**Kick-off: driverless baggage tractor**

Our ground-handling company runs baggage trains on several airports and builds its own apron equipment. We cannot fill the night shifts. We need an electric tow tractor that pulls baggage dollies without a driver, and that two people can still board and drive by hand. We will build 60 a year.

**Work**
- Drawbar pull 25 kN at low speed on dry concrete.
- Trains of 12 t at 15 km/h driverless, on the level. By hand, 25 km/h without a train.
- Start a 12 t train on a wet 5% ramp, 60 m long.
- One charge per 8-hour shift: 20 km, half with 12 t and half with 4 t of empty dollies, with about 100 starts.

**Fits with**
- Dolly drawbars to EN 12312-15: 30 mm pin, drawbar heights 350 and 440 mm.
- Our 80 V chargers with DIN 43589 plugs. They have no data link.
- Baggage halls: at most 4.1 m long, 1.9 m wide over everything and 2.6 m high. It must turn round in a 10 m lane in one go.
- Hall floors: at most 6 t.

**Safety**
- EN 1175 and ISO 3691-4. Driverless travel is forwards only.
- It must detect a person lying ahead (the 200 mm test body).
- Anyone beside, before or behind it, or in the cab, must be able to stop it.
- A stop must also work without power, and a rolling train must stay steerable.

**Surroundings**
- Outdoors all year, -10 to 40 °C, with rain and de-icing fluid. Jet blast of 100 km/h must not open anything.

Our workshops cut, form, machine, weld, paint and assemble. Outside we have the usual foundries, forges, gear cutters, heat treaters, plastics moulders, electronics assemblers and vehicle-parts dealers.

---

## What the pull asks of the rear wheels

I take rolling resistance as 2% of weight and plan for 5.3 t.

- Full pull: 25 kN at the hitch plus 1.0 kN to roll the tractor, so 26 kN at the tyres.
- Ramp: (12 + 5.3) t × 9.81 × 0.07 = 11.9 kN.
- Level train: 17.3 t × 9.81 × 0.02 = 3.4 kN, or 14 kW at 15 km/h.

Grip decides the layout. With 60% of the weight behind, the rear axle carries 31.2 kN. Pulling at 350 mm height over a 2,210 mm wheelbase adds 4.0 kN. Full pull then needs a friction of 26 / 35.2 = 0.74, which is dry concrete. On the wet ramp, 0.5 still gives 16 kN.

## Where the weight, battery and drive go

The battery lies between the axles under a long hood. Cab and ballast stand over the driven rear axle.

| Choice | Taken | Alternative at the brief's limits | Why it loses |
|---|---|---|---|
| Grip | ballast on two driven wheels | four driven wheels; 3.6 t would do | needs driven steering joints, and a second motor or a shaft through the battery bay |
| Ballast | thick plate frame under an iron shell | one iron block carrying hitch and springs | puts grey iron in tension |
| Battery | lead-acid, 80 V 500 Ah, 1,240 kg | lithium, about 400 kg | takes 0.29 t off the driven wheels and wants a charger data link |
| Drive | one motor and a differential | two hub motors of 4.4 kN m | if one fails, 13 kN on one side slews the tractor |
| Steering | hydraulic ram, metered by the steering column | electric actuator of 10 kN | driver and computer would need separate paths |

## From motor to tyre

The motor lies crosswise behind the axle. It gives 116 N m rated and 390 N m peak. Two spur stages, 18:103 and 17:70, reduce by 23.6. On a 335 mm tyre, 390 × 23.56 × 0.96 / 0.335 = 26.3 kN, and 25 km/h is 4,670 rpm. Rated torque gives 7.8 kN, so the ramp runs on overload.

The second pinion sees 390 × 5.72 / 0.034 = 66 kN. On 60 mm of face at module 4, a beam estimate gives 910 MPa at peak and 270 MPa rated. Hence case-hardened gears. Each half shaft takes 4.4 kN m; at 38 mm diameter that is 410 MPa of shear, so it is 42CrMo4 hardened to 44 HRC. Paired tapered rollers carry all gear shafts and hubs. Selected shims set their preload in the gear case and rear hubs.

## Steering at full lock

A wheel with 10.4 kN on it, 110 mm outside its kingpin, takes about 0.39 kN m to turn at standstill (effective friction 0.3). At full lock the ram's levers shrink to 56 and 116 mm, so it needs about 10 kN. Its 1,358 mm² ring gives 12.2 kN at 90 bar. The 164 mm stroke takes 223 cm³, or 3.5 turns of the 63 cm³ steering unit. A geared servo turns that same column.

The wheels reach 45° inside and 37° outside.

## Hitch and rear frame

Three 20 mm jaws form the two slots. With the load in mid-slot, the 30 mm pin bends over 90 mm: 25 kN × 90 / 4 = 563 N m, or 212 MPa. A hand lever turns 68° and lifts the pin 205 mm, clear of both slots. A plunger locks it at both ends.

Six M16 bolts pass through the shell into a 50 mm tail plate. With rails of 100 mm and a 150 mm tie it makes up most of the welded frame. These plates carry hitch and springs, and are also ballast.

## Pieces for sixty a year

At this volume I avoid dies and use cutting, bending, simple moulds and patterns.

| Pieces | Material | Process | What it asks of the shape |
|---|---|---|---|
| Centre members, rear rails, tie, tail plate | S355 | flame-cut; all but the tie tapped | flat outlines |
| Body panels, nose, battery tray | S235 | laser-cut, bent or rolled | one thickness per piece |
| Cab posts | S235 | sawn box tube, 60 × 60 and 140 × 60 mm | straight runs, mitred |
| Counterweight | cast iron | sand-cast | even 43 mm wall, 1.5° draft |
| Gear case | cast iron | sand-cast, milled, bored | 12 mm side wall, 24 mm back, 2° draft |
| Gears | 16MnCr5 | hobbed, case-hardened | ground seats |
| Half shafts | 42CrMo4 | turned, hobbed | shank thinner than the spline roots |
| Knuckles | S355 | sawn, bored after welding | plain block |
| Hubs | ductile iron | sand-cast, turned | stepped round form |
| Hood, roof cap | ASA | vacuum-formed | leaning walls |
| Corner sensor housings | PA12 | sintered | no tooling for handed shapes |

Motor, differential, springs, brakes, ram, wheels, glass, seats, sensors and controllers are bought. The tyres are built to order.

## Seeing people and stopping

One safety scanner looks out of the nose. A second scans 180 mm above ground, through a 320 × 26 mm slot in the bumper. Lidars on corners and roof and a camera behind the windscreen guide the tractor.

Five stop buttons stand on the nose, both wings, dash and cab rear. Two relays each cut one main contactor and one brake dump valve, so either stops the drive and lets the spring brakes on. A third keeps steering alive until standstill. The pedal works the brakes without power.

The hood hinges at its front edge. A 100 km/h blast gives 464 Pa; on 1.8 m² that is 0.8 kN, against a 4 kN latch. Louvres at the hood's rear let hydrogen out.

## Cables, assembly and service

Battery cables of 120 mm² run low through the bulkheads to contactors and inverter under the seats. The motor cables pass under the rear axle with a slack loop for its travel. Steering hoses reach the ram in slack arches, and the front brake hoses hang in loops.

1. Bolt the centre members to the front bulkhead, shim their rear ends, then add rear frame and counterweight.
2. Build both axles with their springs on the bench, then bolt the springs to the frame.
3. Fit front equipment, bumper, wheels, hitch and controls.
4. Lower the battery in, then fit hood, nose, control box and seats.
5. Lower the finished cab onto its rubber mounts.

The battery plug is pulled by hand under the open hood. The main contactors and their fuses lie under a deck cover that comes off only after the driver's seat; I accept that for short power cables.

## Check against the brief

- **25 kN pull:** not yet shown. On dry concrete the motor's peak gives 25.3 kN at the hitch for short pulls, 1% over on assumed losses. These must be measured before release; a shortfall needs a higher gear ratio.
- **12 t at 15 km/h:** met, 14 kW of 25 kW. **25 km/h by hand:** met, 1.0 kN × 6.9 m/s = 7 kW of 25 kW. **Two aboard:** provided, with two belted seats.
- **Wet ramp:** starting is met, 11.9 of 16 kN; motor heat is to be tested.
- **Shift:** missed with an aged battery; consumption is to be tested. I estimate 29 kWh of 32 usable when new. At 80% capacity 26 are left, and fewer at -10 °C. It needs at least 570 Ah, more for the cold, and a bay that holds such cells.
- **Drawbars:** met, 30 mm pin and slots centred at 350 and 440 mm. **Chargers:** met if their plugs are of the 640 A size, which the buyer has yet to confirm.
- **Size:** met, 3,663 mm long, about 1,720 over the mirrors, 2,288 high.
- **Turn in 10 m:** met, about 8.5 m.
- **6 t:** to be confirmed on the scales; I plan for 5.3 t.
- **Person lying ahead:** missed in the worst pose. Level and at ride height the scan runs at 180 mm, below the body's top. At full front droop, with the rear at rest, it starts at 215 mm and tilts upward. Before release the low scanner needs a mounting that keeps its scan under 200 mm, and off the ground, over the whole stopping distance, however the springs stand, and the bumper needs a slot that clears this scan in every pose. The model still lacks both this mounting and this slot.
- **Stop points, stopping without power, steering while rolling:** provided; to be tested. Without 80 V the pump stops, and the servo's 30 N m gives at most 4 kN at the ram; the force needed while rolling must be worked out.
- **EN 1175, ISO 3691-4, weather:** to be tested.
- **Driverless forwards only:** not shown; the safety controller must block reverse in automatic.
- **Jet blast:** the latch has margin; the hood skin is to be tested.

Weak spots:

- Full pull is lost on wet ground.
- At full pull from the upper slot, with two people aboard and a 100 kg drawbar on the hitch, a rear tyre carries about 2,000 kg. That is all it is ordered for, and the supplier must confirm that rating.
- The second pinion's life at peak torque is unproven; root and flank must be calculated to ISO 6336 before release.
- The front springs also take brake torque, an estimated 1,000 MPa with locked wheels; their maker has to confirm that they bear it.

design.py (build123d, millimetres) builds the pieces and their assembly, and ends with product, the parts list, where each made piece names the folder of its shop programs. Its other words: bodies: what moves as one, the first standing still; joins: how the copies of a body hold; joints: a tree, each at 0 in the pose drawn; stops: copies that meet at the end of a range; loops: pins that close a linkage; couples: gears, screws, belts and cables; followers: pushed along until they touch; rolls: how it runs on the floor; springs: their two ends; cables: drawn only; order: each copy with the way it comes from, and how far; show: about six seconds of the product at work; along: threaded on before the wire is fixed; bends: pressed aside as the other moves; carries: the load of its use; yearly: how many are made in a year; spec: the ratings, loads, sizes and flows of such a product; drives: what moves each axis; tools: tool points with their payload; tolerances: datums, sizes and fits that matter, by piece. Part 1 of 7:

FILE: design.py
"""Driverless electric baggage tractor, 25 kN class.

Vehicle frame: x forward from the rear axle, y to the left, z up from the ground. As on any body drawing, frame and
body pieces that occur once take the ground under the rear axle as their origin; all others have their own.
"""
import functools
import math
from collections import namedtuple

from build123d import *


RIGHT, LEFT = SIDES = (-1, 1)
UP, DOWN, AHEAD, BACK, TO_LEFT, TO_RIGHT = (0, 0, 1), (0, 0, -1), (1, 0, 0), (-1, 0, 0), (0, 1, 0), (0, -1, 0)

# Every blank of sheet or plate is brushed on both sides after cutting, which breaks its edges by this much (ISO 13715); they are drawn square
EDGE_BREAK = (0.2, 0.5)

# Wheels
WHEELBASE, TRACK = 2210, 1200
REAR_R, REAR_WIDTH, REAR_RIM, REAR_PCD = 335, 195, 406, 205
FRONT_R, FRONT_WIDTH, FRONT_RIM, FRONT_PCD = 288, 175, 330, 152.4
REAR_PILOT, FRONT_PILOT = 160.8, 74  # the hubs centre the wheels; the rear one is the 6 x 205 x 161 pattern of DIN 74361
STUDS, REAR_STUD, FRONT_STUD = 6, (18, 19, 58), (14, 15, 49)  # a stud's fine thread, knurled seat and length
REAR_TRAVEL, FRONT_TRAVEL = 40, 30  # up and down

# Bolted frame
RAIL_Y, RAIL_T, RAIL_LOW, RAIL_TOP = 250, 50, 505, 675
POST_X, DASH_X, BULKHEAD_X, CROSS_X = 440, 1135, 1835, 2585
BULKHEAD_T, DASH_T, CROSS_T, UPRIGHT = 10, 10, 60, 70
FRAME_LOW, BATTERY_Z, BELLY_T = 165, 235, 20
RAIL_BOLTS_Z, POST_BOLTS_Z = (545, 635), (420, 580)
MEMBER_TOP, MEMBER_LEAD, FRAME_SHIM_T = 640, 5, 4  # the centre members are a shim shorter than the gap between the bulkheads
TRAY_T, TRAY_Z = 8, RAIL_TOP
HARNESS_Y, HARNESS_Z, HARNESS_D, REAR_HARNESS_Z = 140, 205, 60, 300

# Body
HALF_WIDTH, PANEL_Y, PANEL_T = 700, 690, 3
SILL_X, SILL_TOP, SILL_CREASE, SILL_LOW, SILL_IN, SILL_T = (430, 1875), 395, 250, 155, 635, 6
LEDGE_X, LEDGE_Z, LEDGE_FALL, LEDGE_END = 1188, 970, 8.8, 2520
CREASE, PANEL_LEAN = ((1180, 770), (2516, 622)), 7
FRONT_ARCH = [(1885, SILL_TOP), (1968, 637), (2516, 585)]
HATCH = [(1040, 432, 8), (1471, 442, 50), (1593, 720, 8), (1184, 760, 8)]
FLOOR_Z, FLOOR_Y, FLOOR_T, STEP_T, SKIRT_T = 500, 440, 8, 5, 8
HEEL_TOP, HEEL_X, HEEL_RAKE, HEEL_Y = 746, 550, 23.3, 470
BUMPER_X, BUMPER_T, BUMPER_Y, BUMPER_CORNER, BUMPER_LOW = 2660, 15, 455, 2530, 205
SKIRT_START, SKIRT_Z, SKIRT_END_H, SKIRT_END_T = 20, (85, 310), 124, 5
LAMP_DROP, LAMP_H, LAMP_FROM, LAMP_TO = 87, 72, 27, 232
NOSE_Y, NOSE_APEX, NOSE_R, NOSE_T, NOSE_RIB_Z, NOSE_RIB_T = 452, 2889, 350, 3, (BUMPER_LOW, 706), 4
GRILLE = [(60, 600), (186, 620), (255, 680), (428, 688), (428, 616), (186, 584), (60, 564)]
RECESS = [(60, 535), (303, 562), (288, 345), (60, 388)]
SLOT = [(60, 277), (412, 292), (412, 258), (60, 245)]
LINER_Y, LINER_Z, LINER_T = 315, (335, 575), 2
SCAN_X, SCAN_Z, SCAN_SLOT = 2578, 180, (320, 26)  # a second scanner looks out under the nose, at ISO 3691-4's lying test body of 200
SCANNER_WINDOW, SCANNER_BRACKET_T = (85, 135), 6

# Counterweight: it is the rear body, fenders and all
WEIGHT_LOW, WEIGHT_REAR, DECK_Z, CHEEK_Z, CHEEK_Y, DECK_NOSE = 300, -555, 830, 1005, 605, 595
REAR_ARCH = [(-462, WEIGHT_LOW), (-446, 605, 60), (-175, 785, 60), (262, 750)]
WEIGHT_SKIN, WELL_Y, WELL_RIB = 43, 652, 519
CEILING_Z, WEIGHT_BACK = DECK_Z - WEIGHT_SKIN, WEIGHT_REAR + WEIGHT_SKIN + 1
DRAFT = 1.5
SPOT_FACE_D, SPOT_FACE_DEPTH = 46, 3  # to DIN 974-2, under the washers of the M20 bolts in the deck
WEIGHT_HOLES = {"hitch": 22, "weight": 26}  # 3 mm of play round each bolt, as the shell lies on the welded frame with two cast faces
DECK_HATCH_X, DECK_HATCH_Y, DECK_LAP, DECK_TAB, DECK_COVER_T = (211, 427), 232, 10, 22, 4  # service opening over fuses, contactors and inverter

# Welded rear frame under the counterweight: it takes the loads of springs, dampers and hitch, and its heavy plate keeps 3 t on the driven wheels
SPRING_Y, REAR_RAIL_T, RAIL_STEPS = 375, 100, (495, 440, 365)  # the rails' seats for shackle, buffer and hanger
TAIL_T, TAIL_Z, POST_T, LEDGE_T = 50, (320, 600), 45, 20
TIE_X, TIE_T, TIE_TOP = (-350, 0), 150, 780
REAR_INSIDE = SPRING_Y - REAR_RAIL_T / 2

# Hood, in the plane of its rim
HOOD_X, HOOD_LENGTH, HOOD_SHEET, HOOD_WALL, SEAL_H, SEAL_FREE = 1120, 1500, 5, 4.5, 16, 18.5
HOOD_PLAN = [(0, 640), (1235, 606), (HOOD_LENGTH, 350)]
HOOD_CROWN = [(0, 66), (650, 113), (HOOD_LENGTH, 26)]
SCOOP, SCOOP_Y, SCOOP_WALL = ((590, 116), (HOOD_LENGTH, 31)), 285, 12
HOOD_SCREWS_X, HOOD_SCREW_Y = (1262, 1402), 250
HOOD_PIVOT, HOOD_ARM_Y, HOOD_ARM_T, HOOD_ARM_END, HOOD_OPEN = (2625, 716), 205, 6, 725, 50
# Hydrogen leaves by louvres in the rear face, where the hood is highest: 10,700 mm2 free, for the 11,000 of the side panels' low inlets
HOOD_REAR_LEAN, HOOD_VENTS, HOOD_VENT_D, HOOD_VENT_PITCH, HOOD_VENT_UP = 40, 15, 50, 70, 49
LATCH_Z, LATCH_OUT, LATCH_BOLT, LATCH_STROKE = 815, 28, (16, 14), 13  # its bolt: height, distance from the bulkhead, section

# Cab
CAB_LEAN, CAB_TUBE, CAB_WALL, CAB_SKIN, ROOF_Z = 2.5, 60, 3, 2, 1937
# Each foot floats between two collared rubber cushions, 590 N/mm together; the bolt clamps only the washer and a sleeve through all three
FOOT_T, MOUNT_T, MOUNT_FREE, MOUNT_D, MOUNT_HOLE, MOUNT_WASHER_T, SLEEVE_D = 8, 14, 16, 44, 30, 4, 20
MOUNT_STACK = FOOT_T + 2 * MOUNT_T
A_PILLAR = [(902, SILL_TOP + MOUNT_T + FOOT_T), (1080, 797), (1080, 1129), (772, 1903), (-174, 1903)]
C_PILLAR, C_PILLAR_W = [(-152, CHEEK_Z + MOUNT_T + FOOT_T), (-106, 1873)], 140
DRIP_X, DRIP_Z, DRIP_SECTION, DRIP_T = (-180, 680), 1875, (22, 11), 1.5
CAP_X, CAP_LENGTH, CAP_WIDTH, CAP_Z, CAP_H, CAP_SHEET, CAP_WALL, CAP_DRAFT = 300, 925, 1190, 1950, 100, 6, 4.4, 3
CAP_CORNER, BAND_H, BAND_T = 42, 54, 7  # the dark light band runs all round the cap
POD_Y, POD_TOP, POD_T, MAST_T, SCANNER_X, LIDAR_X = 90, 2216, 3, 6, 700, 682
CORNER_LIDAR = (2445, 690, 853)
LIDAR_PINS, LIDAR_PIN, LIDAR_SCREWS = 88.9, (4, 10, 4), (-8, 39)  # two dowels set a lidar's heading: their pitch; diameter, length and stand-out
LIDAR_SLOT = (4.2, 6)  # one dowel stands in a reamed hole, the other in a slot that takes up the scatter of their pitch
WIPER_ARM, WIPER_PARK, WIPER_SWEEP, WIPER_LINK, WIPER_BLADE = 373, 33, 114, 48, (-32, 200)  # a second link keeps the blade upright
PEDAL_PIVOT, PEDAL_TRAVEL, BRAKE_TRAVEL, BRAKE_ARM, BRAKE_NOSE, MASTER_STROKE = (0, 0, 28), 16, 24, 60, 8, 25
SEAT_X, SEAT_Y, SEAT_HALF, HIP_FOOT_T = 330, 312, 212, 10
WHEEL_CENTRE, COLUMN_RAKE, COLUMN_LENGTH, BRACKET_T, WHEEL_TURNS = (735, 365, 1270), 30, 540, 10, 3.5

# Hitch to EN 12312-15: two slots, 30 mm pin
DRAWBAR_PULL = 25000
HITCH_X, HITCH_SLOTS, JAW_T, HITCH_PIN_D, HITCH_BACK_T = -690, (350, 440), 20, 30, 20
GUIDE_TOP, PIN_SHOULDER, PIN_EYE_Z, LEVER_PIVOT, LEVER_END, LEVER_LIFT = 545, 12, 585, (-525, 795), (-678, 695), 68
PLUNGER_R, PLUNGER_TURN, PLUNGER_D, PLUNGER_STROKE = 24, -12, 5, 5  # it locks the lever down and up

# Pins of links and levers
PIN_D, LUG_T, LINK_T, LINK_PLAY = 16, 15, 8, 0.5

# Rear axle, about its own centre
CASE_Y, CASE_HALF, CASE_ROOM, CASE_WALL, CASE_BACK, CASE_LIP, CASE_RIM, CASE_FILLET = 140, 115, 80, 12, 24, 15, 38, 3
CASE_DOWEL_D, CASE_SLOT = 10, (10.04, 12)  # the cover takes one dowel in a reamed hole, the other in a milled slot that points at it
FIRST_STAGE, FINAL_STAGE, BACKLASH = (2.5, 18, 103), (4, 17, 70), 0.2
SPLINE, MOTOR_SPLINE = (1.5, 28), (1, 27)  # module and teeth on the half shafts, and on the pinion's end in the motor's hollow shaft
COUNTER_X = -FINAL_STAGE[0] * sum(FINAL_STAGE[1:]) / 2
MOTOR_X = COUNTER_X - FIRST_STAGE[0] * sum(FIRST_STAGE[1:]) / 2
RATIO = FIRST_STAGE[2] / FIRST_STAGE[1] * FINAL_STAGE[2] / FINAL_STAGE[1]
FIRST_FACE, FINAL_FACE, BEARING_V = (-68, -28), (16, 76), 82
PINION_Z, PINION_SPLINE_Z = (FIRST_FACE[0] - 2, FIRST_FACE[1] + 2), (-CASE_HALF - 36, -CASE_HALF - 4)
PINION_BOSS_D, PINION_BOSS_V, PINION_BEARING_V = 80, 4, 6  # a boss in the cover brings the pinion's second bearing close to its teeth
PINION_CORE_D, PINION_CORE_V = 42, 24  # the core hollows that boss as well, so that it is no heavier than the wall that feeds it
CASE_CIRCLES = [(0, 153), (COUNTER_X, 141), (MOTOR_X, 82)]
TUBE_D, TUBE_WALL, TUBE_FLANGE_T, TUBE_PCD, TUBE_BOLTS, TUBE_END, SHAFT_D = 90, 12, 18, 138, 10, 515, 38
TUBE_SEAT, TUBE_SEAT_DEPTH, SPIGOT_GRIP, WELD_BEVEL = 68, 42, 0.05, (10, 6)  # flange and spindle are pressed into the tube, and back its welds; depth and width
SPIGOT_D, MOTOR_SPIGOT_D, COUNTER_SEAT_D, RING_BORE, SHAFT_BORE = 85, 48, 50, 150, 46
MOTOR_PCD, MOTOR_FLANGE_T, MOTOR_STUD, MOTOR_STUD_IN = 130, 12, 40, 16
BIG_BEARING, MID_BEARING, SMALL_BEARING = (65, 100, 23), (40, 68, 19), (30, 55, 17)  # 32013, 32008, 32006
CUP_GRIP, CONE_GRIP, GEAR_GRIP = 0.05, 0.03, 0.08  # interference of P7 bores and m5 journals, and of the shrunk-on first gear
SHIM_T, LEAD_IN = 1, 1  # the shims behind the cover's cups and on the hubs' spacers are picked to the measured stack, for 0.03 to 0.08 of preload
REAR_BEARINGS_Y, REAR_FLANGE_Y, REAR_HUB_END, BRAKE_Y, HUB_SPACER_D = (560, 620), (626, 642), 668, 500, 73  # the spacer stays inside the cages of the 32013s
DRIVE_FLANGE_D, DRIVE_FLANGE_T, DRIVE_SPIGOT, DRIVE_PCD, END_CAP_T, HUB_DOWEL_D, DOWEL_LENGTH = 138, 16, 6, 118, 3, 8, 24
REAR_SPRING = dict(half=370, width=60, leaves=10, leaf=7, camber=55)
REAR_BUFFER = (50, 35)  # diameter and height; the axle tube meets it before the end of its travel
REAR_SEAT_Z, U_BOLT_D, U_BOLT_Y, CLAMP_T, SHACKLE = -70, 16, 40, 16, 130
EYE_BUSH_D, EYE_SLEEVE_D, SLEEVE_OUT = 40, 26, 3  # each bolt clamps only a bush's inner sleeve, which stands out of its eye; the rubber twists
REAR_DAMPER, FRONT_DAMPER, DAMPER_LENGTH = (115, 290), (105, 160), 468
CUSHION_D, CUSHION_H, CUSHION_HOLE, DAMPER_STEM = 36, 14, 18, 48  # each stem rocks between two rubber cushions

# Front axle, about its own centre
KINGPIN_Y, KINGPIN_D, BUSH_D, BEAM_TOP, BEAM_LOW, BEAM_T = 490, 25, 30, 72, -72, 20
KNUCKLE_X, KNUCKLE_V, THRUST_T, BEAM_HALF = 45, 35, 4, 62
WEB_END, WEB_HORN = KINGPIN_Y - 62, 12  # the web ends just outside the knuckles' sweep, in horns of this height
STUB_SEAT_D, STUB_GRIP = 56, 0.06  # the stub axle is shrunk through the knuckle, and the kingpin passes through both
STEER_ARM, RAM_X, RAM_EYE_Y, RAM_STROKE, RAM_HALF, RAM_PORT_Y = (-130, -25), -110, 265, 82, 132, 115
BALL_JOINT, JOINT_EYE_R, STEER_LINK_W = (20, 35, 16, 12), 28, 42  # GE 20 to ISO 12240-1: bore, outside, width of ball and of race
JOINT_SEAT_D = BALL_JOINT[1] - 0.04  # reamed N7, so that the race is pressed in
MAGNET = (8, 10, 6)  # on the left kingpin: thread, its length, height
RAM_SET = 24
FRONT_BEARINGS_V, FRONT_FLANGE_V, DISC_T, EAR_T = (72, 138), (132, 146), 6, 25
# The springs also take the brakes' torque: 620 N/mm; 290 MPa standing, 890 at the end of their travel, 790 in a 0.6 g stop and 1,000 with locked wheels.
FRONT_SPRING = dict(half=320, width=80, leaves=8, leaf=6, camber=32)
FRONT_CLAMP_T, FRONT_CLAMP_Y = 25, FRONT_SPRING["width"] / 2 + 11
CENTRE_HEAD, CENTRE_NUT, FRONT_BUFFER = (16, 10), (17, 12), (50, 28)  # the centre bolt's head is the axle's dowel; diameters and heights
BUMP_Y, BUMP_GAP = 405, 18  # the stops stand beside the kingpins, so that they also keep a wheel that rises alone off its wing

# Battery and electrics
BATTERY_LUG_Z = 700
BATTERY_X, BATTERY_Y, BATTERY_H, BATTERY_WALL = (1156, 1751), 600, 630, 5
SHELF_Z, SHELF_T = 520, 10
BOX_X, BOX_Y, BOX_H, BOX_T = (-200, -30), 400, 328, 2
BOX_MOUNT = (20, 20, 12)  # it stands on six rubber bobbins: diameter, height, length of the M6 stud
BOARD, BOARD_T, BOARD_INSET, STANDOFF = (140, 100), 1.6, 6, 8
BOARD_PLUGS = {"supply": (-52, 38), "stop loops": (-25, 38), "read-back": (14, 38), "commands": (40, 38),
               "coils": (-41, -38), "servo": (-14, -38), "brakes": (18, -38), "hand brake": (45, -38), "lamps": (48, -22)}
INVERTER, CONTACTOR = (205, 210, 150, 5), (200, 140, 140, 4)  # length, width, height, sockets
COMPUTER, SAFETY, ROUTER, JUNCTION = (150, 200, 220, 4), (120, 165, 100, 18), (130, 60, 120, 6), (200, 120, 40, 10)
SHELF_Y, SINK, SINK_FINS, FAN, FAN_PITCH = 205, (156, 146, 65), 29, (120, 38), 105  # the inverter's fins hang through the shelf, with the fan under them
BUFFER, HOLD_DOWN, FUSE_BOX = (77, 181, 167), (50, -26, 4, 190), (50, 140, 60)  # 12 V battery; its rods' places, the bar's thickness and the rods' length
BATTERY_SWITCH = (50, 70, 60)
PLUG, PLUG_POLE = (60, 110, 110, 90), 28  # battery connector: depth, width, heights of socket and plug; each pole from the middle


# ---------------------------------------------------------------- sketches and features
CUT = Mode.SUBTRACT
HERE = Location()


def tan(degrees):
    return math.tan(math.radians(degrees))


def polar(radius, degrees):
    return radius * math.cos(math.radians(degrees)), radius * math.sin(math.radians(degrees))


def circle_of(diameter, count, start=0):
    return [polar(diameter / 2, start + k * 360 / count) for k in range(count)]


def both_ways(half):
    """A figure symmetric about u = 0, from its corners on one side."""
    return [*half, *[(-u, *rest) for u, *rest in reversed(half)]]


def about_x(half):
    """A figure symmetric about v = 0, from its corners on one side."""
    return [*half, *[(u, -v, *rest) for u, v, *rest in reversed(half)]]


def side_view(y=0):
    """u is x and v is z; it faces right."""
    return Plane((0, y, 0), x_dir=AHEAD, z_dir=TO_RIGHT)


def end_view(x=0):
    """u is y and v is z; it faces ahead."""
    return Plane((x, 0, 0), x_dir=TO_LEFT, z_dir=AHEAD)


def plan_view(z=0):
    return Plane.XY.offset(z)


def ring_of(corners):
    """A closed wire through (point, radius) corners."""
    ends, edges = [], []
    for k, (point, radius) in enumerate(corners):
        back, on = (corners[k - 1][0] - point).normalized(), (corners[(k + 1) % len(corners)][0] - point).normalized()
        half = math.radians(back.get_angle(on)) / 2
        run = radius / math.tan(half)
        ends.append((point + back * run, point + on * run))
        if radius:
            edges.append(Edge.make_three_point_arc(ends[-1][0], point + (back + on).normalized() * (radius / math.sin(half) - radius), ends[-1][1]))
    edges += [Edge.make_line(ends[k - 1][1], ends[k][0]) for k in range(len(ends)) if (ends[k - 1][1] - ends[k][0]).length > 1e-6]
    return Wire(edges)


def facing(face, way):
    return face if face.normal_at().dot(Vector(way)) > 0 else -face


def sketch(corners, plane=Plane.XY):
    """A face from its corners (u, v); a third number rounds the corner."""
    return facing(Face(ring_of([(plane.from_local_coords((u, v, 0)), r[0] if r else 0) for u, v, *r in corners])), plane.z_dir)


def oblong(u, v, radius=0):
    return [(u[0], v[0], radius), (u[1], v[0], radius), (u[1], v[1], radius), (u[0], v[1], radius)]


def belt(circles, plane=Plane.XY):
    """The face inside a belt laid anticlockwise round circles (u, v, radius)."""
    def leaves(a, b):
        return math.degrees(math.atan2(b[1] - a[1], b[0] - a[0]) - math.acos((a[2] - b[2]) / math.dist(a[:2], b[:2])))

    def on(c, angle):
        return plane.from_local_coords(Vector(c[0], c[1]) + Vector(polar(c[2], angle)))

    edges = []
    for before, this, after in zip(circles[-1:] + circles, circles, circles[1:] + circles[:1]):
        start, end = leaves(before, this), leaves(this, after)
        edges += [Edge.make_three_point_arc(on(this, start), on(this, start + (end - start) % 360 / 2), on(this, end)),
                  Edge.make_line(on(this, end), on(after, end))]
    return facing(Face(Wire(edges)), plane.z_dir)


def block(x, y, z, radius=0, mode=Mode.ADD):
    """A box between these limits; radius rounds its upright edges."""
    extrude(sketch(oblong(sorted(x), sorted(y), radius), plan_view(min(z))), abs(z[1] - z[0]), mode=mode)


def boss(at, way, diameter, length, mode=Mode.ADD):
    extrude(Face(Wire.make_circle(diameter / 2, Plane(at, z_dir=way))), length, dir=way, mode=mode)


def holes(points, way, diameter, depth):
    add([Solid.make_cylinder(diameter / 2, depth, Plane(p, z_dir=way)) for p in points], mode=CUT)


def slot(at, width, length, depth):
    """A slot with round ends along the x axis of at, cut along its z axis."""
    extrude(belt([(u, 0, width / 2) for u in pair((length - width) / 2)], Plane(at)), depth, mode=CUT)


def spin(profile, at=HERE, mode=Mode.ADD):
    """Revolves corners (radius, z) about the z axis of at."""
    frame = Plane(at)
    revolve(sketch(profile, Plane(frame.origin, x_dir=frame.x_dir, z_dir=-frame.y_dir)), Axis(frame.origin, frame.z_dir), mode=mode)


def turned(outside, inside=(), edge=0.5, at=HERE):
    """A lathe profile from steps (diameter, from z, to z), with the ends chamfered."""
    def flank(steps, way):
        points = [(d / 2, z) for d, *span in steps for z in span]
        (r0, z0), (r1, z1) = points[0], points[-1]
        return [(r0 + way * edge, z0), (r0, z0 + edge), *points[1:-1], (r1, z1 - edge), (r1 + way * edge, z1)] if edge else points

    axis = [(0, outside[0][1]), (0, outside[-1][2])]
    spin(flank(outside, -1) + (flank(inside, 1) if inside else axis)[::-1], at)


def spot(at, point):
    return (at * Pos(point)).position


def aim(at, way):
    return spot(at, way) - at.position


def frame_at(point, z_dir, x_dir=None):
    return Plane(point, x_dir=x_dir, z_dir=z_dir).location


def fold(thickness, out, *faces, radius=None):
    """Bent sheet from the corners (x, y, z) of its outer faces; where two share an edge there is a bend.

    out is the way that the first face looks, and a fourth number rounds a corner."""
    inner = radius or 1.25 * thickness
    rings = [[(Vector(c[:3]), c[3] if len(c) > 3 else 0) for c in face] for face in faces]

    def sides(ring):
        return [(a[0], b[0]) for a, b in zip(ring, ring[1:] + ring[:1])]

    def normal(ring):
        return sum((a.cross(b) for a, b in sides(ring)), Vector()).normalized()

    def shared(one, other):
        for a, b in sides(one):
            along = (b - a).normalized()
            for c, d in sides(other):
                low, high = sorted(((c - a).dot(along), (d - a).dot(along)))
                low, high = max(low, 0), min(high, (b - a).length)
                if max((p - a).cross(along).length for p in (c, d)) < 0.01 and high - low > thickness:
                    return a + along * low, a + along * high, (d - c).dot(along) > 0, (a, b)

    if normal(rings[0]).dot(Vector(out)) < 0:
        rings[0].reverse()
    bends = []
    for child in range(1, len(rings)):
        parent = next(k for k in range(child) if shared(rings[k], rings[child]))
        if shared(rings[parent], rings[child])[2]:
            rings[child].reverse()
        bends.append((parent, child))
    flats, normals, knees = [Face(ring_of(ring)) for ring in rings], [normal(ring) for ring in rings], []
    for parent, child in bends:
        angle = normals[parent].get_angle(normals[child])
        start, end = shared(rings[parent], rings[child])[:2]
        along = (end - start).normalized()
        convex = along.cross(normals[child]).dot(normals[parent]) < 0
        outer = inner + thickness * convex
        setback = outer * tan(angle / 2)
        for this, that in ((parent, child), (child, parent)):
            a, b, _, whole = shared(rings[this], rings[that])
            way = (b - a).normalized()
            inward = normals[this].cross(way)
            for p, corner, sign in ((a, whole[0], -1), (b, whole[1], 1)):
                if (p - corner).length > setback + 4 * thickness:
                    relief = [p - inward, p + way * sign * 1.5 * thickness - inward]
                    relief += [q + inward * (setback + 1 + thickness) for q in relief[::-1]]
                    flats[this] = (flats[this] - Face(Wire.make_polygon(relief))).faces()[0]
            a, b = [p if (p - corner).length > setback + 4 * thickness else corner + way * sign * 3 * setback for p, corner,
                    sign in ((a, whole[0], -1), (b, whole[1], 1))]
            flats[this] = (flats[this] - Face(Wire.make_polygon([a - inward, b - inward, b + inward * setback,
                    a + inward * setback]))).faces().sort_by(SortBy.AREA)[-1]
        knees.append((parent, child, start, end, along, angle, convex, outer, setback))
    solids = [Solid.extrude(flat, -n * thickness) for flat, n in zip(flats, normals)]
    for parent, child, start, end, along, angle, convex, outer, setback in knees:
        n, spans = normals[parent], []
        base = start + n.cross(along) * setback
        for flat, line in ((flats[parent], base), (flats[child], start + along.cross(normals[child]) * setback)):
            spans.append([(Vector(v) - line).dot(along) for v in flat.vertices() if (Vector(v) - line).cross(along).length < 0.01])
        a, b = base + along * max(0, *map(min, spans)), base + along * min((end - start).length, *map(max, spans))
        axis = Axis(base - n * outer, along) if convex else Axis(base + n * outer, -along)
        solids.append(Solid.revolve(Face(Wire.make_polygon([a, b, b - n * thickness, a - n * thickness])), angle, axis))
    add(solids[0].fuse(*solids[1:], tol=1e-4))


def teeth(module, count, z, backlash=BACKLASH, grow=0):
    """The sketch of a 20 degree involute gear with a tooth on +x; the root has the hob's rounding."""
    pitch, depth, angle = module * count / 2, 1.25 * module - grow, math.radians(20)
    base, root, tip = pitch * math.cos(angle), pitch - depth, pitch + module + grow
    low, tooth = math.hypot(base, max(pitch * math.sin(angle) - depth / math.sin(angle), 0)), (math.pi * module / 2 - backlash + 2 * grow) / (2 * pitch)

    def flank(radius, middle, way):
        pressure, roll = math.acos(min(base / radius, 1)), math.sqrt(radius ** 2 - root ** 2) / pitch
        half = tooth + (tan(20) - angle - math.tan(pressure) + pressure if radius >= low else depth * tan(20) / pitch + roll - math.atan(pitch * roll / root))
        return Vector(*polar(radius, middle + way * math.degrees(half)), z)

    edges = []
    for k in range(count):
        middle, following = k * 360 / count, (k + 1) * 360 / count
        edges += [Edge.make_three_point_arc(*[flank(r, middle, way) for r in (a, (a + b) / 2, b)]) for way in SIDES for a, b in ((root, low), (low, tip))]
        edges += [Edge.make_line(flank(tip, middle, -1), flank(tip, middle, 1)), Edge.make_line(flank(root, middle, 1), flank(root, following, -1))]
    return facing(Face(Wire(edges)), UP)


# ---------------------------------------------------------------- screws and their holes
PITCH = {3: 0.5, 4: 0.7, 5: 0.8, 6: 1, 8: 1.25, 10: 1.5, 12: 1.75, 14: 2, 16: 2, 20: 2.5}
CLEARANCE = {3: 3.4, 4: 4.5, 5: 5.5, 6: 6.6, 8: 9, 10: 11, 12: 13.5, 14: 15.5, 16: 17.5, 18: 20, 20: 22}
HEXAGON = {6: (10, 4, 5.2), 8: (13, 5.3, 6.8), 10: (16, 6.4, 8.4), 12: (18, 7.5, 10.8), 14: (21, 8.8, 12.8), 16: (24, 10, 14.8), 20: (30, 12.5, 18)}  # flats, head, nut
BUTTON = {3: (5.7, 1.65), 4: (7.6, 2.2), 5: (9.5, 2.75), 6: (10.5, 3.3), 8: (14, 4.4)}
SOCKET_HEAD = {10: (16, 8)}  # head, key
STANDARD = {"Bolt": "ISO4017", "Screw": "ISO7380", "Cap": "ISO4762", "Nut": "ISO4032"}
LARGE_WASHER = {6: (6.4, 18, 1.6), 8: (8.4, 24, 2)}  # ISO 7093: bore, outside, thickness
WASHER_16 = (17, 30, SLEEVE_OUT)  # ISO 7089
WASHER_20 = (21, 37, 3)  # ISO 7089, 300 HV
ON_PLASTIC = ("hood", "cap top", "mast", "roof scanner", "gnss", "radio", "roof cameras", "front camera", "corners", "corner lidars",
              "under scanners")  # these rows have a large washer under each head
CLINCH = {5: (6.4, 8.7, 2), 6: (8.7, 11, 4)}  # self-clinching nuts: shank, body, height
IN_SHEET = ("hatch right", "hatch left", "corners", "dash", "box lid")  # these rows go into one behind the sheet
Row = namedtuple("Row", "kind seats on grip")


def row(kind, way, points, grip=0, on=(HERE,)):
    """Screws or nuts that bear at these points of each place in on; they go in along way, through grip, into their thread."""
    return Row(kind, [frame_at(p, -Vector(way)) for p in points], on, grip)


def size_of(kind):
    d, _, length = kind.split(" M")[1].partition("x")
    return int(d), int(length or 0)


def seats(name, at=HERE):
    """Where a row's heads bear, as seen from a piece that stands at at."""
    return [at.inverse() * place * seat for place in ROWS[name].on for seat in ROWS[name].seats]


def clear(*names, at=HERE):
    for name in names:
        d, length = size_of(ROWS[name].kind)
        add([Solid.make_cylinder(CLEARANCE[d] / 2, (length or ROWS[name].grip) + 1, Plane(seat * Pos(0, 0, 1) * Rot(180, 0, 0))) for seat in seats(name, at)],
            mode=CUT)


def tapped(seat, d, length, start=0):
    """A tapped hole for a screw that reaches length below seat: thread, drilled end and point."""
    thread, core = length + 2 * PITCH[d], (d - PITCH[d]) / 2
    end = thread + 2 * PITCH[d] + 0.5
    spin([(0, -start), (d / 2, -start), (d / 2, -thread), (core, -thread), (core, -end), (0, -end - core / tan(59))], seat, CUT)


def tap(*names, at=HERE):
    for name in names:
        for seat in seats(name, at):
            tapped(seat, *size_of(ROWS[name].kind))


def clinch(*names, at=HERE):
    for name in names:
        add([Solid.make_cylinder(CLINCH[size_of(ROWS[name].kind)[0]][0] / 2, ROWS[name].grip, Plane(seat * Rot(180, 0, 0))) for seat in seats(name, at)],
            mode=CUT)


def thread(d, start, end, male=False, pitch=None):
    return {"male": male, "d": d, "pitch": pitch or PITCH[d], "from": [round(v, 3) for v in start], "to": [round(v, 3) for v in end]}


def threads(name, at, which=slice(None)):
    """The tapped holes that a row needs in the bought unit at at."""
    d, length = size_of(ROWS[name].kind)
    return [thread(d, spot(seat, (0, 0, -ROWS[name].grip)), spot(seat, (0, 0, -length - 2 * PITCH[d]))) for seat in seats(name, at)[which]]


def hexagon(flats, height):
    extrude(sketch(circle_of(flats / math.cos(math.pi / 6), 6)), height)
    spin([(0, 0), (flats / 2, 0), (flats * 0.58, height * 0.15), (flats * 0.58, height * 0.85), (flats / 2, height), (0, height)], mode=Mode.INTERSECT)


@functools.cache
def make_fastener(kind):
    d, length = size_of(kind)
    with BuildPart() as fastener:
        if kind.startswith("Nut"):
            hexagon(HEXAGON[d][0], HEXAGON[d][2])
            holes([(0, 0, 0)], UP, d, d)
        elif kind.startswith("Bolt"):
            hexagon(*HEXAGON[d][:2])
        elif kind.startswith("Cap"):
            across, key = SOCKET_HEAD[d]
            spin([(0, 0), (across / 2, 0), (across / 2, 0.9 * d), (across / 2 - 0.1 * d, d), (0, d)])
            extrude(sketch(circle_of(key / math.cos(math.pi / 6), 6), plan_view(d)), -0.55 * d, mode=CUT)
        else:
            across, high = BUTTON[d]
            spin([(0, 0), (across / 2, 0), (across / 2, 0.2 * high), (0.39 * across, 0.7 * high), (0.21 * across, high), (0, high)])
            extrude(sketch(circle_of(0.7 * d, 6), plan_view(high)), -0.6 * high, mode=CUT)
        if length:
            spin([(0, 0), (d / 2, 0), (d / 2, 0.4 - length), (d / 2 - 0.4, -length), (0, -length)])
    return fastener.part


def fasteners(kind):
    return [seat * Pos(0, 0, LARGE_WASHER[size_of(kind)[0]][2] if name in ON_PLASTIC else 0) * make_fastener(kind) for name in ROWS if ROWS[name].kind == kind
            for seat in seats(name)]


def make_washer(bore, outside, thickness):
    with BuildPart() as washer:
        turned([(outside, 0, thickness)], [(bore, 0, thickness)], 0)
    return washer.part


def sized(names, d):
    """The row and the seat of each screw of a size in these rows."""
    return [(name, seat) for name in names if size_of(ROWS[name].kind)[0] == d for seat in seats(name)]


def fittings(piece, names, name):
    """The names of a row's washers or nuts."""
    d = size_of(ROWS[name].kind)[0]
    return [f"{piece} M{d}-{k + 1}" for k, (owner, _) in enumerate(sized(names, d)) if owner == name]


washers, clinch_nuts = functools.partial(fittings, "Washer", ON_PLASTIC), functools.partial(fittings, "Clinch nut", IN_SHEET)


def named(name, which=slice(None)):
    """The names of a row's copies."""
    kind, before = ROWS[name].kind, list(ROWS)[: list(ROWS).index(name)]
    first = sum(len(seats(other)) for other in before if ROWS[other].kind == kind)
    return [f"{kind}-{first + k + 1}" for k in range(len(seats(name)))][which]


def copies(piece, places):
    return [place * piece for place in places]


# ---------------------------------------------------------------- where things stand
def ledge(x):
    """Height of the sloping plane on which hood, wings and nose end."""
    return LEDGE_Z - (x - LEDGE_X) * tan(LEDGE_FALL)


LEDGE_COS = math.cos(math.radians(LEDGE_FALL))


def on_ledge(x, y=0, lift=0):
    return Pos(x, y, ledge(x)) * Rot(0, LEDGE_FALL, 0) * Pos(0, 0, lift)


def crease_z(x):
    return CREASE[0][1] + (x - CREASE[0][0]) * (CREASE[1][1] - CREASE[0][1]) / (CREASE[1][0] - CREASE[0][0])


def wing_y(x, z):
    """The side panel leans in above its crease."""
    return PANEL_Y - (z - crease_z(x)) * tan(PANEL_LEAN)


def on_wing(side, x, z):
    corner, ahead, above = [Vector(u, side * wing_y(u, v), v) for u, v in ((x, z), (x + 1, z), (x, z + 1))]
    return frame_at(corner, (above - corner).cross(ahead - corner) * side, ahead - corner)


def heel_x(z):
    return HEEL_X + (HEEL_TOP - z) * tan(HEEL_RAKE)


def cab_y(z):
    """The outside of the cab's skin."""
    return PANEL_Y - (z - SILL_TOP) * tan(CAB_LEAN)


def cab_point(side, x, z, depth=0):
    return Vector(x, side * (cab_y(z) - depth / math.cos(math.radians(CAB_LEAN))), z)


def cab_out(side):
    return Vector(0, side, tan(CAB_LEAN)).normalized()


def on_cab(side, x, z):
    return frame_at(cab_point(side, x, z), cab_out(side), AHEAD)


def on_facet(side):
    """On the bumper's corner facet, at the bend and on the ground: x runs outward along it, z out of it, and y up on the left and down on the right."""
    along = Vector(BUMPER_CORNER - BUMPER_X, side * (HALF_WIDTH - BUMPER_Y)).normalized()
    return frame_at((BUMPER_X, side * BUMPER_Y, 0), along.cross(Vector(UP)) * side, along)


def facet_point(side, run, z, depth=0):
    return spot(on_facet(side), (run, side * z, -depth))


Member = namedtuple("Member", "at length ends")


def member(start, end, across, start_cut, end_cut):
    """A sawn tube along x from start to end, z along across; each cut is given by its normal."""
    at = frame_at(start, across, end - start)
    return Member(at, (end - start).length, [aim(at.inverse(), cut) for cut in (start_cut, end_cut)])


def cab_members(side):
    middle = CAB_SKIN + CAB_TUBE / 2
    knots = [cab_point(side, *p, middle) for p in A_PILLAR]
    runs = [(b - a).normalized() for a, b in zip(knots, knots[1:])]
    cuts = [Vector(UP), *[a + b for a, b in zip(runs, runs[1:])], -REAR_OUT]
    found = {name: member(knots[k], knots[k + 1], cab_out(side), cuts[k], cuts[k + 1]) for k,
             name in enumerate(("foot post", "waist post", "screen post", "roof rail"))}
    upward = cab_out(side).cross(Vector(AHEAD)) * -side
    top = cab_point(side, C_PILLAR[1][0], A_PILLAR[-1][1], middle) - upward * CAB_TUBE / 2
    found["rear post"] = member(cab_point(side, *C_PILLAR[0], middle), top, cab_out(side), UP, upward)
    return found


def flipped(at):
    return at * Rot(180, 0, 0)


def cross_member(x, z):
    """A tube between the cab's two sides."""
    return member(*[cab_point(side, x, z, CAB_SKIN + CAB_TUBE) for side in SIDES], UP, -cab_out(RIGHT), cab_out(LEFT))


SCREEN_RUN = (Vector(A_PILLAR[3][0], 0, A_PILLAR[3][1]) - Vector(A_PILLAR[2][0], 0, A_PILLAR[2][1])).normalized()
SCREEN_OUT = Vector(TO_LEFT).cross(SCREEN_RUN)
COWL_X = A_PILLAR[2][0] + CAB_TUBE / 2 + CAB_SKIN + 0.4  # the screen frame lies on the edges of the leaning posts
SCREEN_FOOT = Vector(COWL_X, 0, A_PILLAR[2][1] + (COWL_X - A_PILLAR[2][0]) * tan(SCREEN_RUN.get_angle(Vector(UP)) / 2))
SCREEN = Plane(SCREEN_FOOT, x_dir=TO_LEFT, z_dir=SCREEN_OUT)
SCREEN_HEIGHT = (ROOF_Z - CAB_SKIN - SCREEN_FOOT.Z) / SCREEN_RUN.Z
REAR_RUN = Vector(C_PILLAR[1][0] - C_PILLAR[0][0], 0, C_PILLAR[1][1] - C_PILLAR[0][1]).normalized()
REAR_OUT = REAR_RUN.cross(Vector(TO_LEFT))
CAB_REAR = Plane(Vector(C_PILLAR[0][0], 0, C_PILLAR[0][1]) + REAR_OUT * (C_PILLAR_W / 2 + CAB_SKIN), x_dir=TO_RIGHT, z_dir=REAR_OUT)
CAB_MEMBERS = {side: cab_members(side) for side in SIDES}
ROOF_BOWS_X = (-70, 660)
ROOF_BOW = cross_member(0, ROOF_Z - CAB_SKIN - CAB_TUBE / 2)
COWL_RAIL = cross_member(A_PILLAR[2][0], 1075)
CAB_FEET = [Pos(872, side * 657, SILL_TOP) for side in SIDES], [Pos(-123, side * 632, CHEEK_Z) for side in SIDES]
FRONT_FOOT, REAR_FOOT = (136, -37), (226, 83)  # length, and where the bolt is
CAB_MOUNT_AT = [at * Pos(bolt, 0, 0) for places, (_, bolt) in zip(CAB_FEET, (FRONT_FOOT, REAR_FOOT)) for at in places]
CAB_CUSHION_AT = [at * Pos(0, 0, z) * Rot(turn, 0, 0) for z, turn in ((MOUNT_T, 180), (MOUNT_T + FOOT_T, 0)) for at in CAB_MOUNT_AT]

SPOT_FACE_AT = [Pos(x, side * SPRING_Y, DECK_Z - SPOT_FACE_DEPTH) for x in (-300, 30) for side in SIDES]
SILL_AT = [Pos(sum(SILL_X) / 2, side * HALF_WIDTH, SILL_TOP) * Rot(0, 0, 90 - side * 90) for side in SIDES]
STEP_AT = [Pos(0, 0, SILL_TOP + STEP_T / 2) * Rot(90 - side * 90, 0, 0) for side in SIDES]
HATCH_AT = [Pos(0, side * (PANEL_Y + 1), 0) for side in SIDES]
HOOD_AT = on_ledge(HOOD_X, lift=SEAL_H)
HOOD_VENT_AT = [Rot(0, HOOD_REAR_LEAN - 90, 0) * Pos(HOOD_VENT_UP, HOOD_VENT_PITCH * (k - (HOOD_VENTS - 1) / 2), 0) for k in range(HOOD_VENTS)]
SCOOP_FALL = math.degrees(math.atan2(SCOOP[0][1] - SCOOP[1][1], SCOOP[1][0] - SCOOP[0][0]))
SCOOP_AT = Pos(SCOOP[0][0], 0, SCOOP[0][1]) * Rot(0, SCOOP_FALL, 0)
LAMP_AT = [frame_at(facet_point(side, 0, ledge(BUMPER_X) - LAMP_DROP), aim(on_facet(side), UP), Vector(BUMPER_CORNER - BUMPER_X, side * (HALF_WIDTH - BUMPER_Y),
        ledge(BUMPER_CORNER) - ledge(BUMPER_X))) for side in SIDES]
LAMP_TOE = math.degrees(math.atan2(BUMPER_X - BUMPER_CORNER, HALF_WIDTH - BUMPER_Y))
LAMP_BOWL_AT = [Pos(LAMP_TO - run, 0, 0) * Rot(0, -LAMP_TOE, 0) for run in (40, 102)]  # turned in by the facet's angle: straight ahead, and dipped 2 degrees
SKIRT_END_AT = [on_facet(side) * Pos(SKIRT_START, side * (SKIRT_Z[0] + SKIRT_END_H / 2), -BUMPER_T - SKIRT_T) for side in SIDES]
NOSE_RIB_AT = [Pos(BUMPER_X, 0, NOSE_RIB_Z[0]), Pos(BUMPER_X, 0, NOSE_RIB_Z[1]) * Rot(180, 0, 0)]
NOSE_SCANNER_AT = Pos(2755, 0, LINER_Z[0] + LINER_T)
LOW_SCANNER_AT = flipped(Pos(SCAN_X, 0, SCAN_Z + sum(SCANNER_WINDOW) / 2))
CORNER_AT = [Pos(CORNER_LIDAR[0], side * CORNER_LIDAR[1], CORNER_LIDAR[2]) for side in SIDES]
CAP_AT = Pos(CAP_X, 0, CAP_Z)
CAP_TOP = CAP_Z + CAP_H
BAND_CORNER_AT = [CAP_AT * Pos(i * (CAP_LENGTH / 2 - CAP_CORNER), j * (CAP_WIDTH / 2 - CAP_CORNER), 0) * Rot(0, 0, 90 * k)
                  for k, (i, j) in enumerate(((1, 1), (-1, 1), (-1, -1), (1, -1)))]
CAP_POST_D, CAP_POST_H = 30, CAP_TOP - CAP_WALL - ROOF_Z
CAP_SLIDE_D = 14  # the cap is fast at the mast; in heat and cold it slides under the washers of its corner screws, which are set to 1 N m
CAP_POSTS, MAST_POSTS = [(x, side * 430) for x in ROOF_BOWS_X for side in SIDES], [(638, side * 64) for side in SIDES]
LIGHT_BAR_AT = {length: [CAP_AT * Rot(0, 0, turn + k) * Pos(half, 0, 0) * Rot(0, -CAP_DRAFT, 0) * Pos(0, 0, CAP_H / 2) for k in (0, 180)]
                for length, half, turn in ((CAP_WIDTH - 90, CAP_LENGTH / 2, 0), (CAP_LENGTH - 90, CAP_WIDTH / 2, 90))}
LIDAR_AT = [*CORNER_AT, Pos(LIDAR_X, 0, POD_TOP)]
UNDER_SCANNER_AT = [at * Pos(25, 0, -22) * Rot(180, 0, 0) for at in CORNER_AT]
ROOF_SCANNER_AT = Pos(SCANNER_X, 0, CAP_TOP + MAST_T)
GNSS_AT = [Pos(565, -475, CAP_TOP)]
RADIO_AT = [Pos(-105, 0, CAP_TOP)]
ROOF_CAMERA_AT = [Pos(-115, side * y, CAP_TOP) for side in SIDES for y in (180, 350)]
FRONT_CAMERA_AT = CAP_AT * Pos(CAP_LENGTH / 2, 0, 0) * Rot(0, -CAP_DRAFT, 0) * Pos(0, 0, 12) * Rot(0, 90, 0)
LAMP_FOOT_T, RIVET_NUT_D = 5, 9
SIDE_LAMP_AT = [on_cab(side, 430, 1906) * Rot(0, 0, 90 + side * 90) for side in SIDES]
DRIP_RAIL_AT = [on_cab(side, sum(DRIP_X) / 2, DRIP_Z) * Rot(0, 0, 90 + side * 90) for side in SIDES]
MIRROR_AT = [on_cab(side, 975, 1175) for side in SIDES]
TAIL_LAMP_AT = [CAB_REAR.location * Pos(side * 520, 130, 0) for side in SIDES]
REVERSE_LAMP_AT, REAR_STOP_AT = [CAB_REAR.location * Pos(side * 436, 130, 0) for side in SIDES]  # the stop button is for whoever couples up
WIPER_AT = SCREEN.location * Pos(125, 190, 0)
WIPER_LINK_AT, WIPER_TIP = WIPER_AT * Pos(-WIPER_LINK, 0, 0), polar(WIPER_ARM, WIPER_PARK)
SEAT_AT = [Pos(SEAT_X, side * SEAT_Y, DECK_Z) for side in SIDES]
RETRACTOR_AT, BUCKLE_AT = [[at * frame_at((-120, way * side * SEAT_HALF, 78), (0, way * side, 0), (5, 0, 6)) for side, at in zip(SIDES, SEAT_AT)] for way in (1, -1)]
HIP_RAIL_AT = [Pos(0, side * 578, DECK_Z) for side in SIDES]
COLUMN_AT = Pos(WHEEL_CENTRE) * Rot(0, -COLUMN_RAKE, 0)
DASH_TOP, DASH_SHEET = 972, 2.5
STOP_AT = [on_ledge(2800), *[on_wing(side, 2298, 690) for side in SIDES], Pos(1000, 130, DASH_TOP), REAR_STOP_AT]
BUTTON_AT = [on_wing(side, 2362, 692) for side in SIDES]
DISPLAY_AT = Pos(982, -80, DASH_TOP)
PEDAL_AT = [Pos(830, y, FLOOR_Z) for y in (135, 268)]
HAND_BRAKE_AT = Pos(330, 0, DECK_Z + DECK_COVER_T)
SWITCH_AT, RELEASE_AT = [Pos(985, y, DASH_TOP) for y in (235, 510)], Pos(985, -520, DASH_TOP)  # direction; lights and horn; hood release
KEY_SWITCH_AT, DASH_RESET_AT = Pos(985, 560, DASH_TOP), Pos(985, 65, DASH_TOP)
DASH_HOLE_AT = [STOP_AT[3], *SWITCH_AT, RELEASE_AT, KEY_SWITCH_AT, DASH_RESET_AT]
HORN_AT = Pos(CROSS_X, 0, 555)

# Running gear. A wheel's own z is its axle, pointing outward; the gear case's own z is the vehicle's y.
REAR_AXLE, FRONT_AXLE = Pos(0, 0, REAR_R), Pos(WHEELBASE, 0, FRONT_R)
OUTWARD = {side: Rot(-90 * side, 0, 0) for side in SIDES}
REAR_END_AT = [REAR_AXLE * OUTWARD[side] for side in SIDES]
CASE_AT = REAR_AXLE * Pos(0, CASE_Y, 0) * OUTWARD[LEFT]
COUNTER_AT, MOTOR_AT = [CASE_AT * Pos(x, 0, z) * Rot(0, 0, 180) for x, z in ((COUNTER_X, 0), (MOTOR_X, -CASE_HALF))]
ROTOR_AT = MOTOR_AT * Rot(0, 0, 180 / FIRST_STAGE[1])
TUBE_START = {side: CASE_HALF + side * CASE_Y for side in SIDES}
TUBE_FLANGE_AT = [at * Pos(0, 0, TUBE_START[side]) for side, at in zip(SIDES, REAR_END_AT)]
REAR_SPRING_AT = [REAR_AXLE * Pos(0, side * SPRING_Y, REAR_SEAT_Z) for side in SIDES]

REAR_PACK, FRONT_PACK = [spring["leaves"] * spring["leaf"] for spring in (REAR_SPRING, FRONT_SPRING)]
REAR_CLAMP_AT = [at * Pos(0, 0, -REAR_PACK - CLAMP_T / 2) * Rot(90 - side * 90, 0, 0) for side, at in zip(SIDES, REAR_SPRING_AT)]
U_BOLT_AT = [REAR_AXLE * Pos(0, side * SPRING_Y + k * U_BOLT_Y, 0) for side in SIDES for k in SIDES]
U_BOLT_R = (TUBE_D + U_BOLT_D) / 2
FRONT_SPRING_AT = [FRONT_AXLE * Pos(0, side * RAIL_Y, BEAM_TOP + BEAM_T + FRONT_PACK) for side in SIDES]
REAR_EYE_Z, FRONT_EYE_Z = REAR_SPRING_AT[0].position.Z + REAR_SPRING["camber"], FRONT_SPRING_AT[0].position.Z + FRONT_SPRING["camber"]
HANGER_DROP = RAIL_STEPS[2] - REAR_EYE_Z
HANGER_AT = [Pos(REAR_SPRING["half"], side * SPRING_Y, RAIL_STEPS[2]) for side in SIDES]
SHACKLE_HANGER_AT = [Pos(-REAR_SPRING["half"], side * SPRING_Y, RAIL_STEPS[0]) for side in SIDES]
FIXED_EYE_X, SHACKLE_X = WHEELBASE + FRONT_SPRING["half"], WHEELBASE - FRONT_SPRING["half"]
REAR_SLEEVE, FRONT_SLEEVE = [spring["width"] + 2 * SLEEVE_OUT for spring in (REAR_SPRING, FRONT_SPRING)]
SHACKLE_AT = [Pos(x, side * y + k * (sleeve + LINK_T) / 2, z) for x, y, z, sleeve in ((-REAR_SPRING["half"], SPRING_Y, REAR_EYE_Z, REAR_SLEEVE),
        (SHACKLE_X, RAIL_Y, FRONT_EYE_Z, FRONT_SLEEVE)) for side in SIDES for k in SIDES]
SHACKLE_DROP = RAIL_STEPS[0] - REAR_EYE_Z - SHACKLE
SHACKLE_BUSH_AT = [at * Pos(0, 0, -SHACKLE_DROP) * OUTWARD[LEFT] for at in SHACKLE_HANGER_AT]
RAIL_BUSH_AT = [Pos(SHACKLE_X, side * RAIL_Y, FRONT_EYE_Z + SHACKLE) * OUTWARD[LEFT] for side in SIDES]
EYE_PLATE_AT = [Pos(FIXED_EYE_X, side * RAIL_Y + k * (FRONT_SLEEVE + LINK_T) / 2, FRONT_EYE_Z) for side in SIDES for k in SIDES]
EYE_PLATE_HOLES = [(0, 0), (-25, 90), (-85, 90)]
EYE_SPACER = (FRONT_SLEEVE - RAIL_T) / 2
EYE_SPACER_AT = [Pos(FIXED_EYE_X + u, side * RAIL_Y + k * RAIL_T / 2, FRONT_EYE_Z + v) * OUTWARD[k] for k in SIDES for side in SIDES
                 for u, v in EYE_PLATE_HOLES[1:]]
DAMPER_AT = [*[Pos(REAR_DAMPER[0], side * REAR_DAMPER[1], REAR_SPRING_AT[0].position.Z - REAR_PACK) for side in SIDES],
             *[FRONT_AXLE * Pos(FRONT_DAMPER[0], side * FRONT_DAMPER[1], BEAM_LOW) for side in SIDES]]
DAMPER_PLATES = [(CLAMP_T, LEDGE_T)] * 2 + [(BEAM_T, TRAY_T)] * 2  # what each damper's lower and upper stem pass through
DAMPER_LENGTHS = [DAMPER_LENGTH] * 2 + [TRAY_Z - DAMPER_AT[2].position.Z] * 2
CUSHION_AT = [at * Pos(0, 0, z) * Rot(turn, 0, 0) for at, (lower, upper), length in zip(DAMPER_AT, DAMPER_PLATES, DAMPER_LENGTHS)
              for z, turn in ((-lower, 180), (0, 0), (length, 180), (length + upper, 0))]
LEDGE_AT = [at * Pos(0, 0, DAMPER_LENGTH) * Rot(0, 0, 90 - side * 90) for side, at in zip(SIDES, DAMPER_AT)]
FRAME_POST_AT = [Pos(POST_X - POST_T / 2, side * RAIL_Y, 0) * Rot(0, 0, 90 - side * 90) for side in SIDES]
OUTRIGGER_LOW = FRONT_R + BEAM_TOP + BEAM_T + BUMP_GAP + FRONT_BUFFER[1]
OUTRIGGER_AT = [Pos(WHEELBASE, 0, 0) * Rot(0, 0, 90 - side * 90) for side in SIDES]
BUMP_STOP_AT = [*[Pos(0, side * SPRING_Y, RAIL_STEPS[1]) for side in SIDES], *[Pos(WHEELBASE, side * BUMP_Y, OUTRIGGER_LOW) for side in SIDES]]
STEER_LINK = math.dist((RAM_X, RAM_EYE_Y), (STEER_ARM[0], KINGPIN_Y + STEER_ARM[1]))


def steer_angle(side, ram):
    """A knuckle's turn to the left, with the ram that far to the right."""
    eye, arm = Vector(RAM_X, RAM_EYE_Y - side * ram - KINGPIN_Y), Vector(STEER_ARM)
    corner = math.acos((eye.length ** 2 + arm.length ** 2 - STEER_LINK ** 2) / (2 * eye.length * arm.length))
    return side * math.degrees(math.atan2(eye.Y, eye.X) - corner - math.atan2(arm.Y, arm.X))


KNUCKLE_AT = [FRONT_AXLE * Pos(0, side * KINGPIN_Y, 0) * Rot(0, 0, steer_angle(side, RAM_SET)) for side in SIDES]
FRONT_END_AT = [at * OUTWARD[side] for side, at in zip(SIDES, KNUCKLE_AT)]
ARM_EYES = [spot(at, (STEER_ARM[0], side * STEER_ARM[1], 0)) for side, at in zip(SIDES, KNUCKLE_AT)]
RAM_AT = FRONT_AXLE * Pos(RAM_X, 0, 0)
RAM_EYES = [spot(RAM_AT, (0, side * RAM_EYE_Y - RAM_SET, 0)) for side in SIDES]
LINK_OFFSET = (LUG_T + LINK_T) / 2 + LINK_PLAY
STEER_LINK_AT = [frame_at(a + Vector(0, 0, k * LINK_OFFSET), UP, b - a) for a, b in zip(RAM_EYES, ARM_EYES) for k in SIDES]
BALL_JOINT_AT = [Pos(eye) for eyes in zip(RAM_EYES, ARM_EYES) for eye in eyes]
BUSH_AT = [FRONT_AXLE * Pos(0, side * KINGPIN_Y, z) * Rot(turn, 0, 0) for side in SIDES for z, turn in ((BEAM_TOP, 0), (BEAM_LOW, 180))]
NIPPLE_AT = [frame_at(spot(at, (KNUCKLE_V - 1, 0, BEAM_T / 2)), AHEAD) for at in BUSH_AT]
ANGLE_SENSOR_AT = FRONT_AXLE * Pos(0, KINGPIN_Y, BEAM_TOP + BEAM_T)

# Hitch
HITCH_FACE = WEIGHT_REAR - HITCH_BACK_T
JAW_PITCH = HITCH_SLOTS[1] - HITCH_SLOTS[0]
JAW_Z = [HITCH_SLOTS[0] - (JAW_PITCH + JAW_T) / 2 + k * JAW_PITCH for k in range(3)]
HITCH_EYES = [Vector(x, 0, z) for x, z in ((HITCH_X, PIN_EYE_Z), LEVER_END, LEVER_PIVOT)]
LEVER_AT = frame_at(HITCH_EYES[2], TO_LEFT, HITCH_EYES[1] - HITCH_EYES[2])
PLUNGER_AT = LEVER_AT * Pos(*polar(PLUNGER_R, PLUNGER_TURN), LINK_OFFSET + LINK_T / 2)
HITCH_LINK_AT = [frame_at(HITCH_EYES[0] + Vector(0, side * LINK_OFFSET, 0), TO_LEFT, HITCH_EYES[1] - HITCH_EYES[0]) for side in SIDES]
PIN_GRIP = LUG_T + 2 * LINK_T + 2 * LINK_PLAY
PIN_AT = [frame_at(p + Vector(0, PIN_GRIP / 2, 0), TO_LEFT) for p in HITCH_EYES]

# Hood hinges and stay
HOOD_LUG_AT = [Pos(HOOD_PIVOT[0], side * (HOOD_ARM_Y - 0.5), RAIL_TOP) * Rot(0, 0, 90 - side * 90) for side in SIDES]
HINGE_GRIP = 2 * HOOD_ARM_T + 0.5
HINGE_PIN_AT = [frame_at((HOOD_PIVOT[0], side * (HOOD_ARM_Y + HOOD_ARM_T), HOOD_PIVOT[1]), (0, side, 0)) for side in SIDES]
HOOD_LUG_AT.append(Pos(2010, -HOOD_ARM_Y - HOOD_ARM_T, TRAY_Z + TRAY_T) * Rot(0, 0, 180))
LUG_H, STAY_EYE = HOOD_PIVOT[1] - RAIL_TOP, 19
STAY_FOOT, STAY_HEAD = [Vector(x, 0.5 + STAY_EYE / 2 - HOOD_ARM_Y, z) for x, z in ((2010, TRAY_Z + TRAY_T + LUG_H), (2400, 772))]
STAY_GRIP = HOOD_ARM_T + 0.5 + STAY_EYE
STAY_PIN_AT = [frame_at((p.X, -HOOD_ARM_Y - HOOD_ARM_T, p.Z), TO_RIGHT) for p in (STAY_FOOT, STAY_HEAD)]
STAY_AT = frame_at(STAY_FOOT, TO_LEFT, STAY_HEAD - STAY_FOOT)
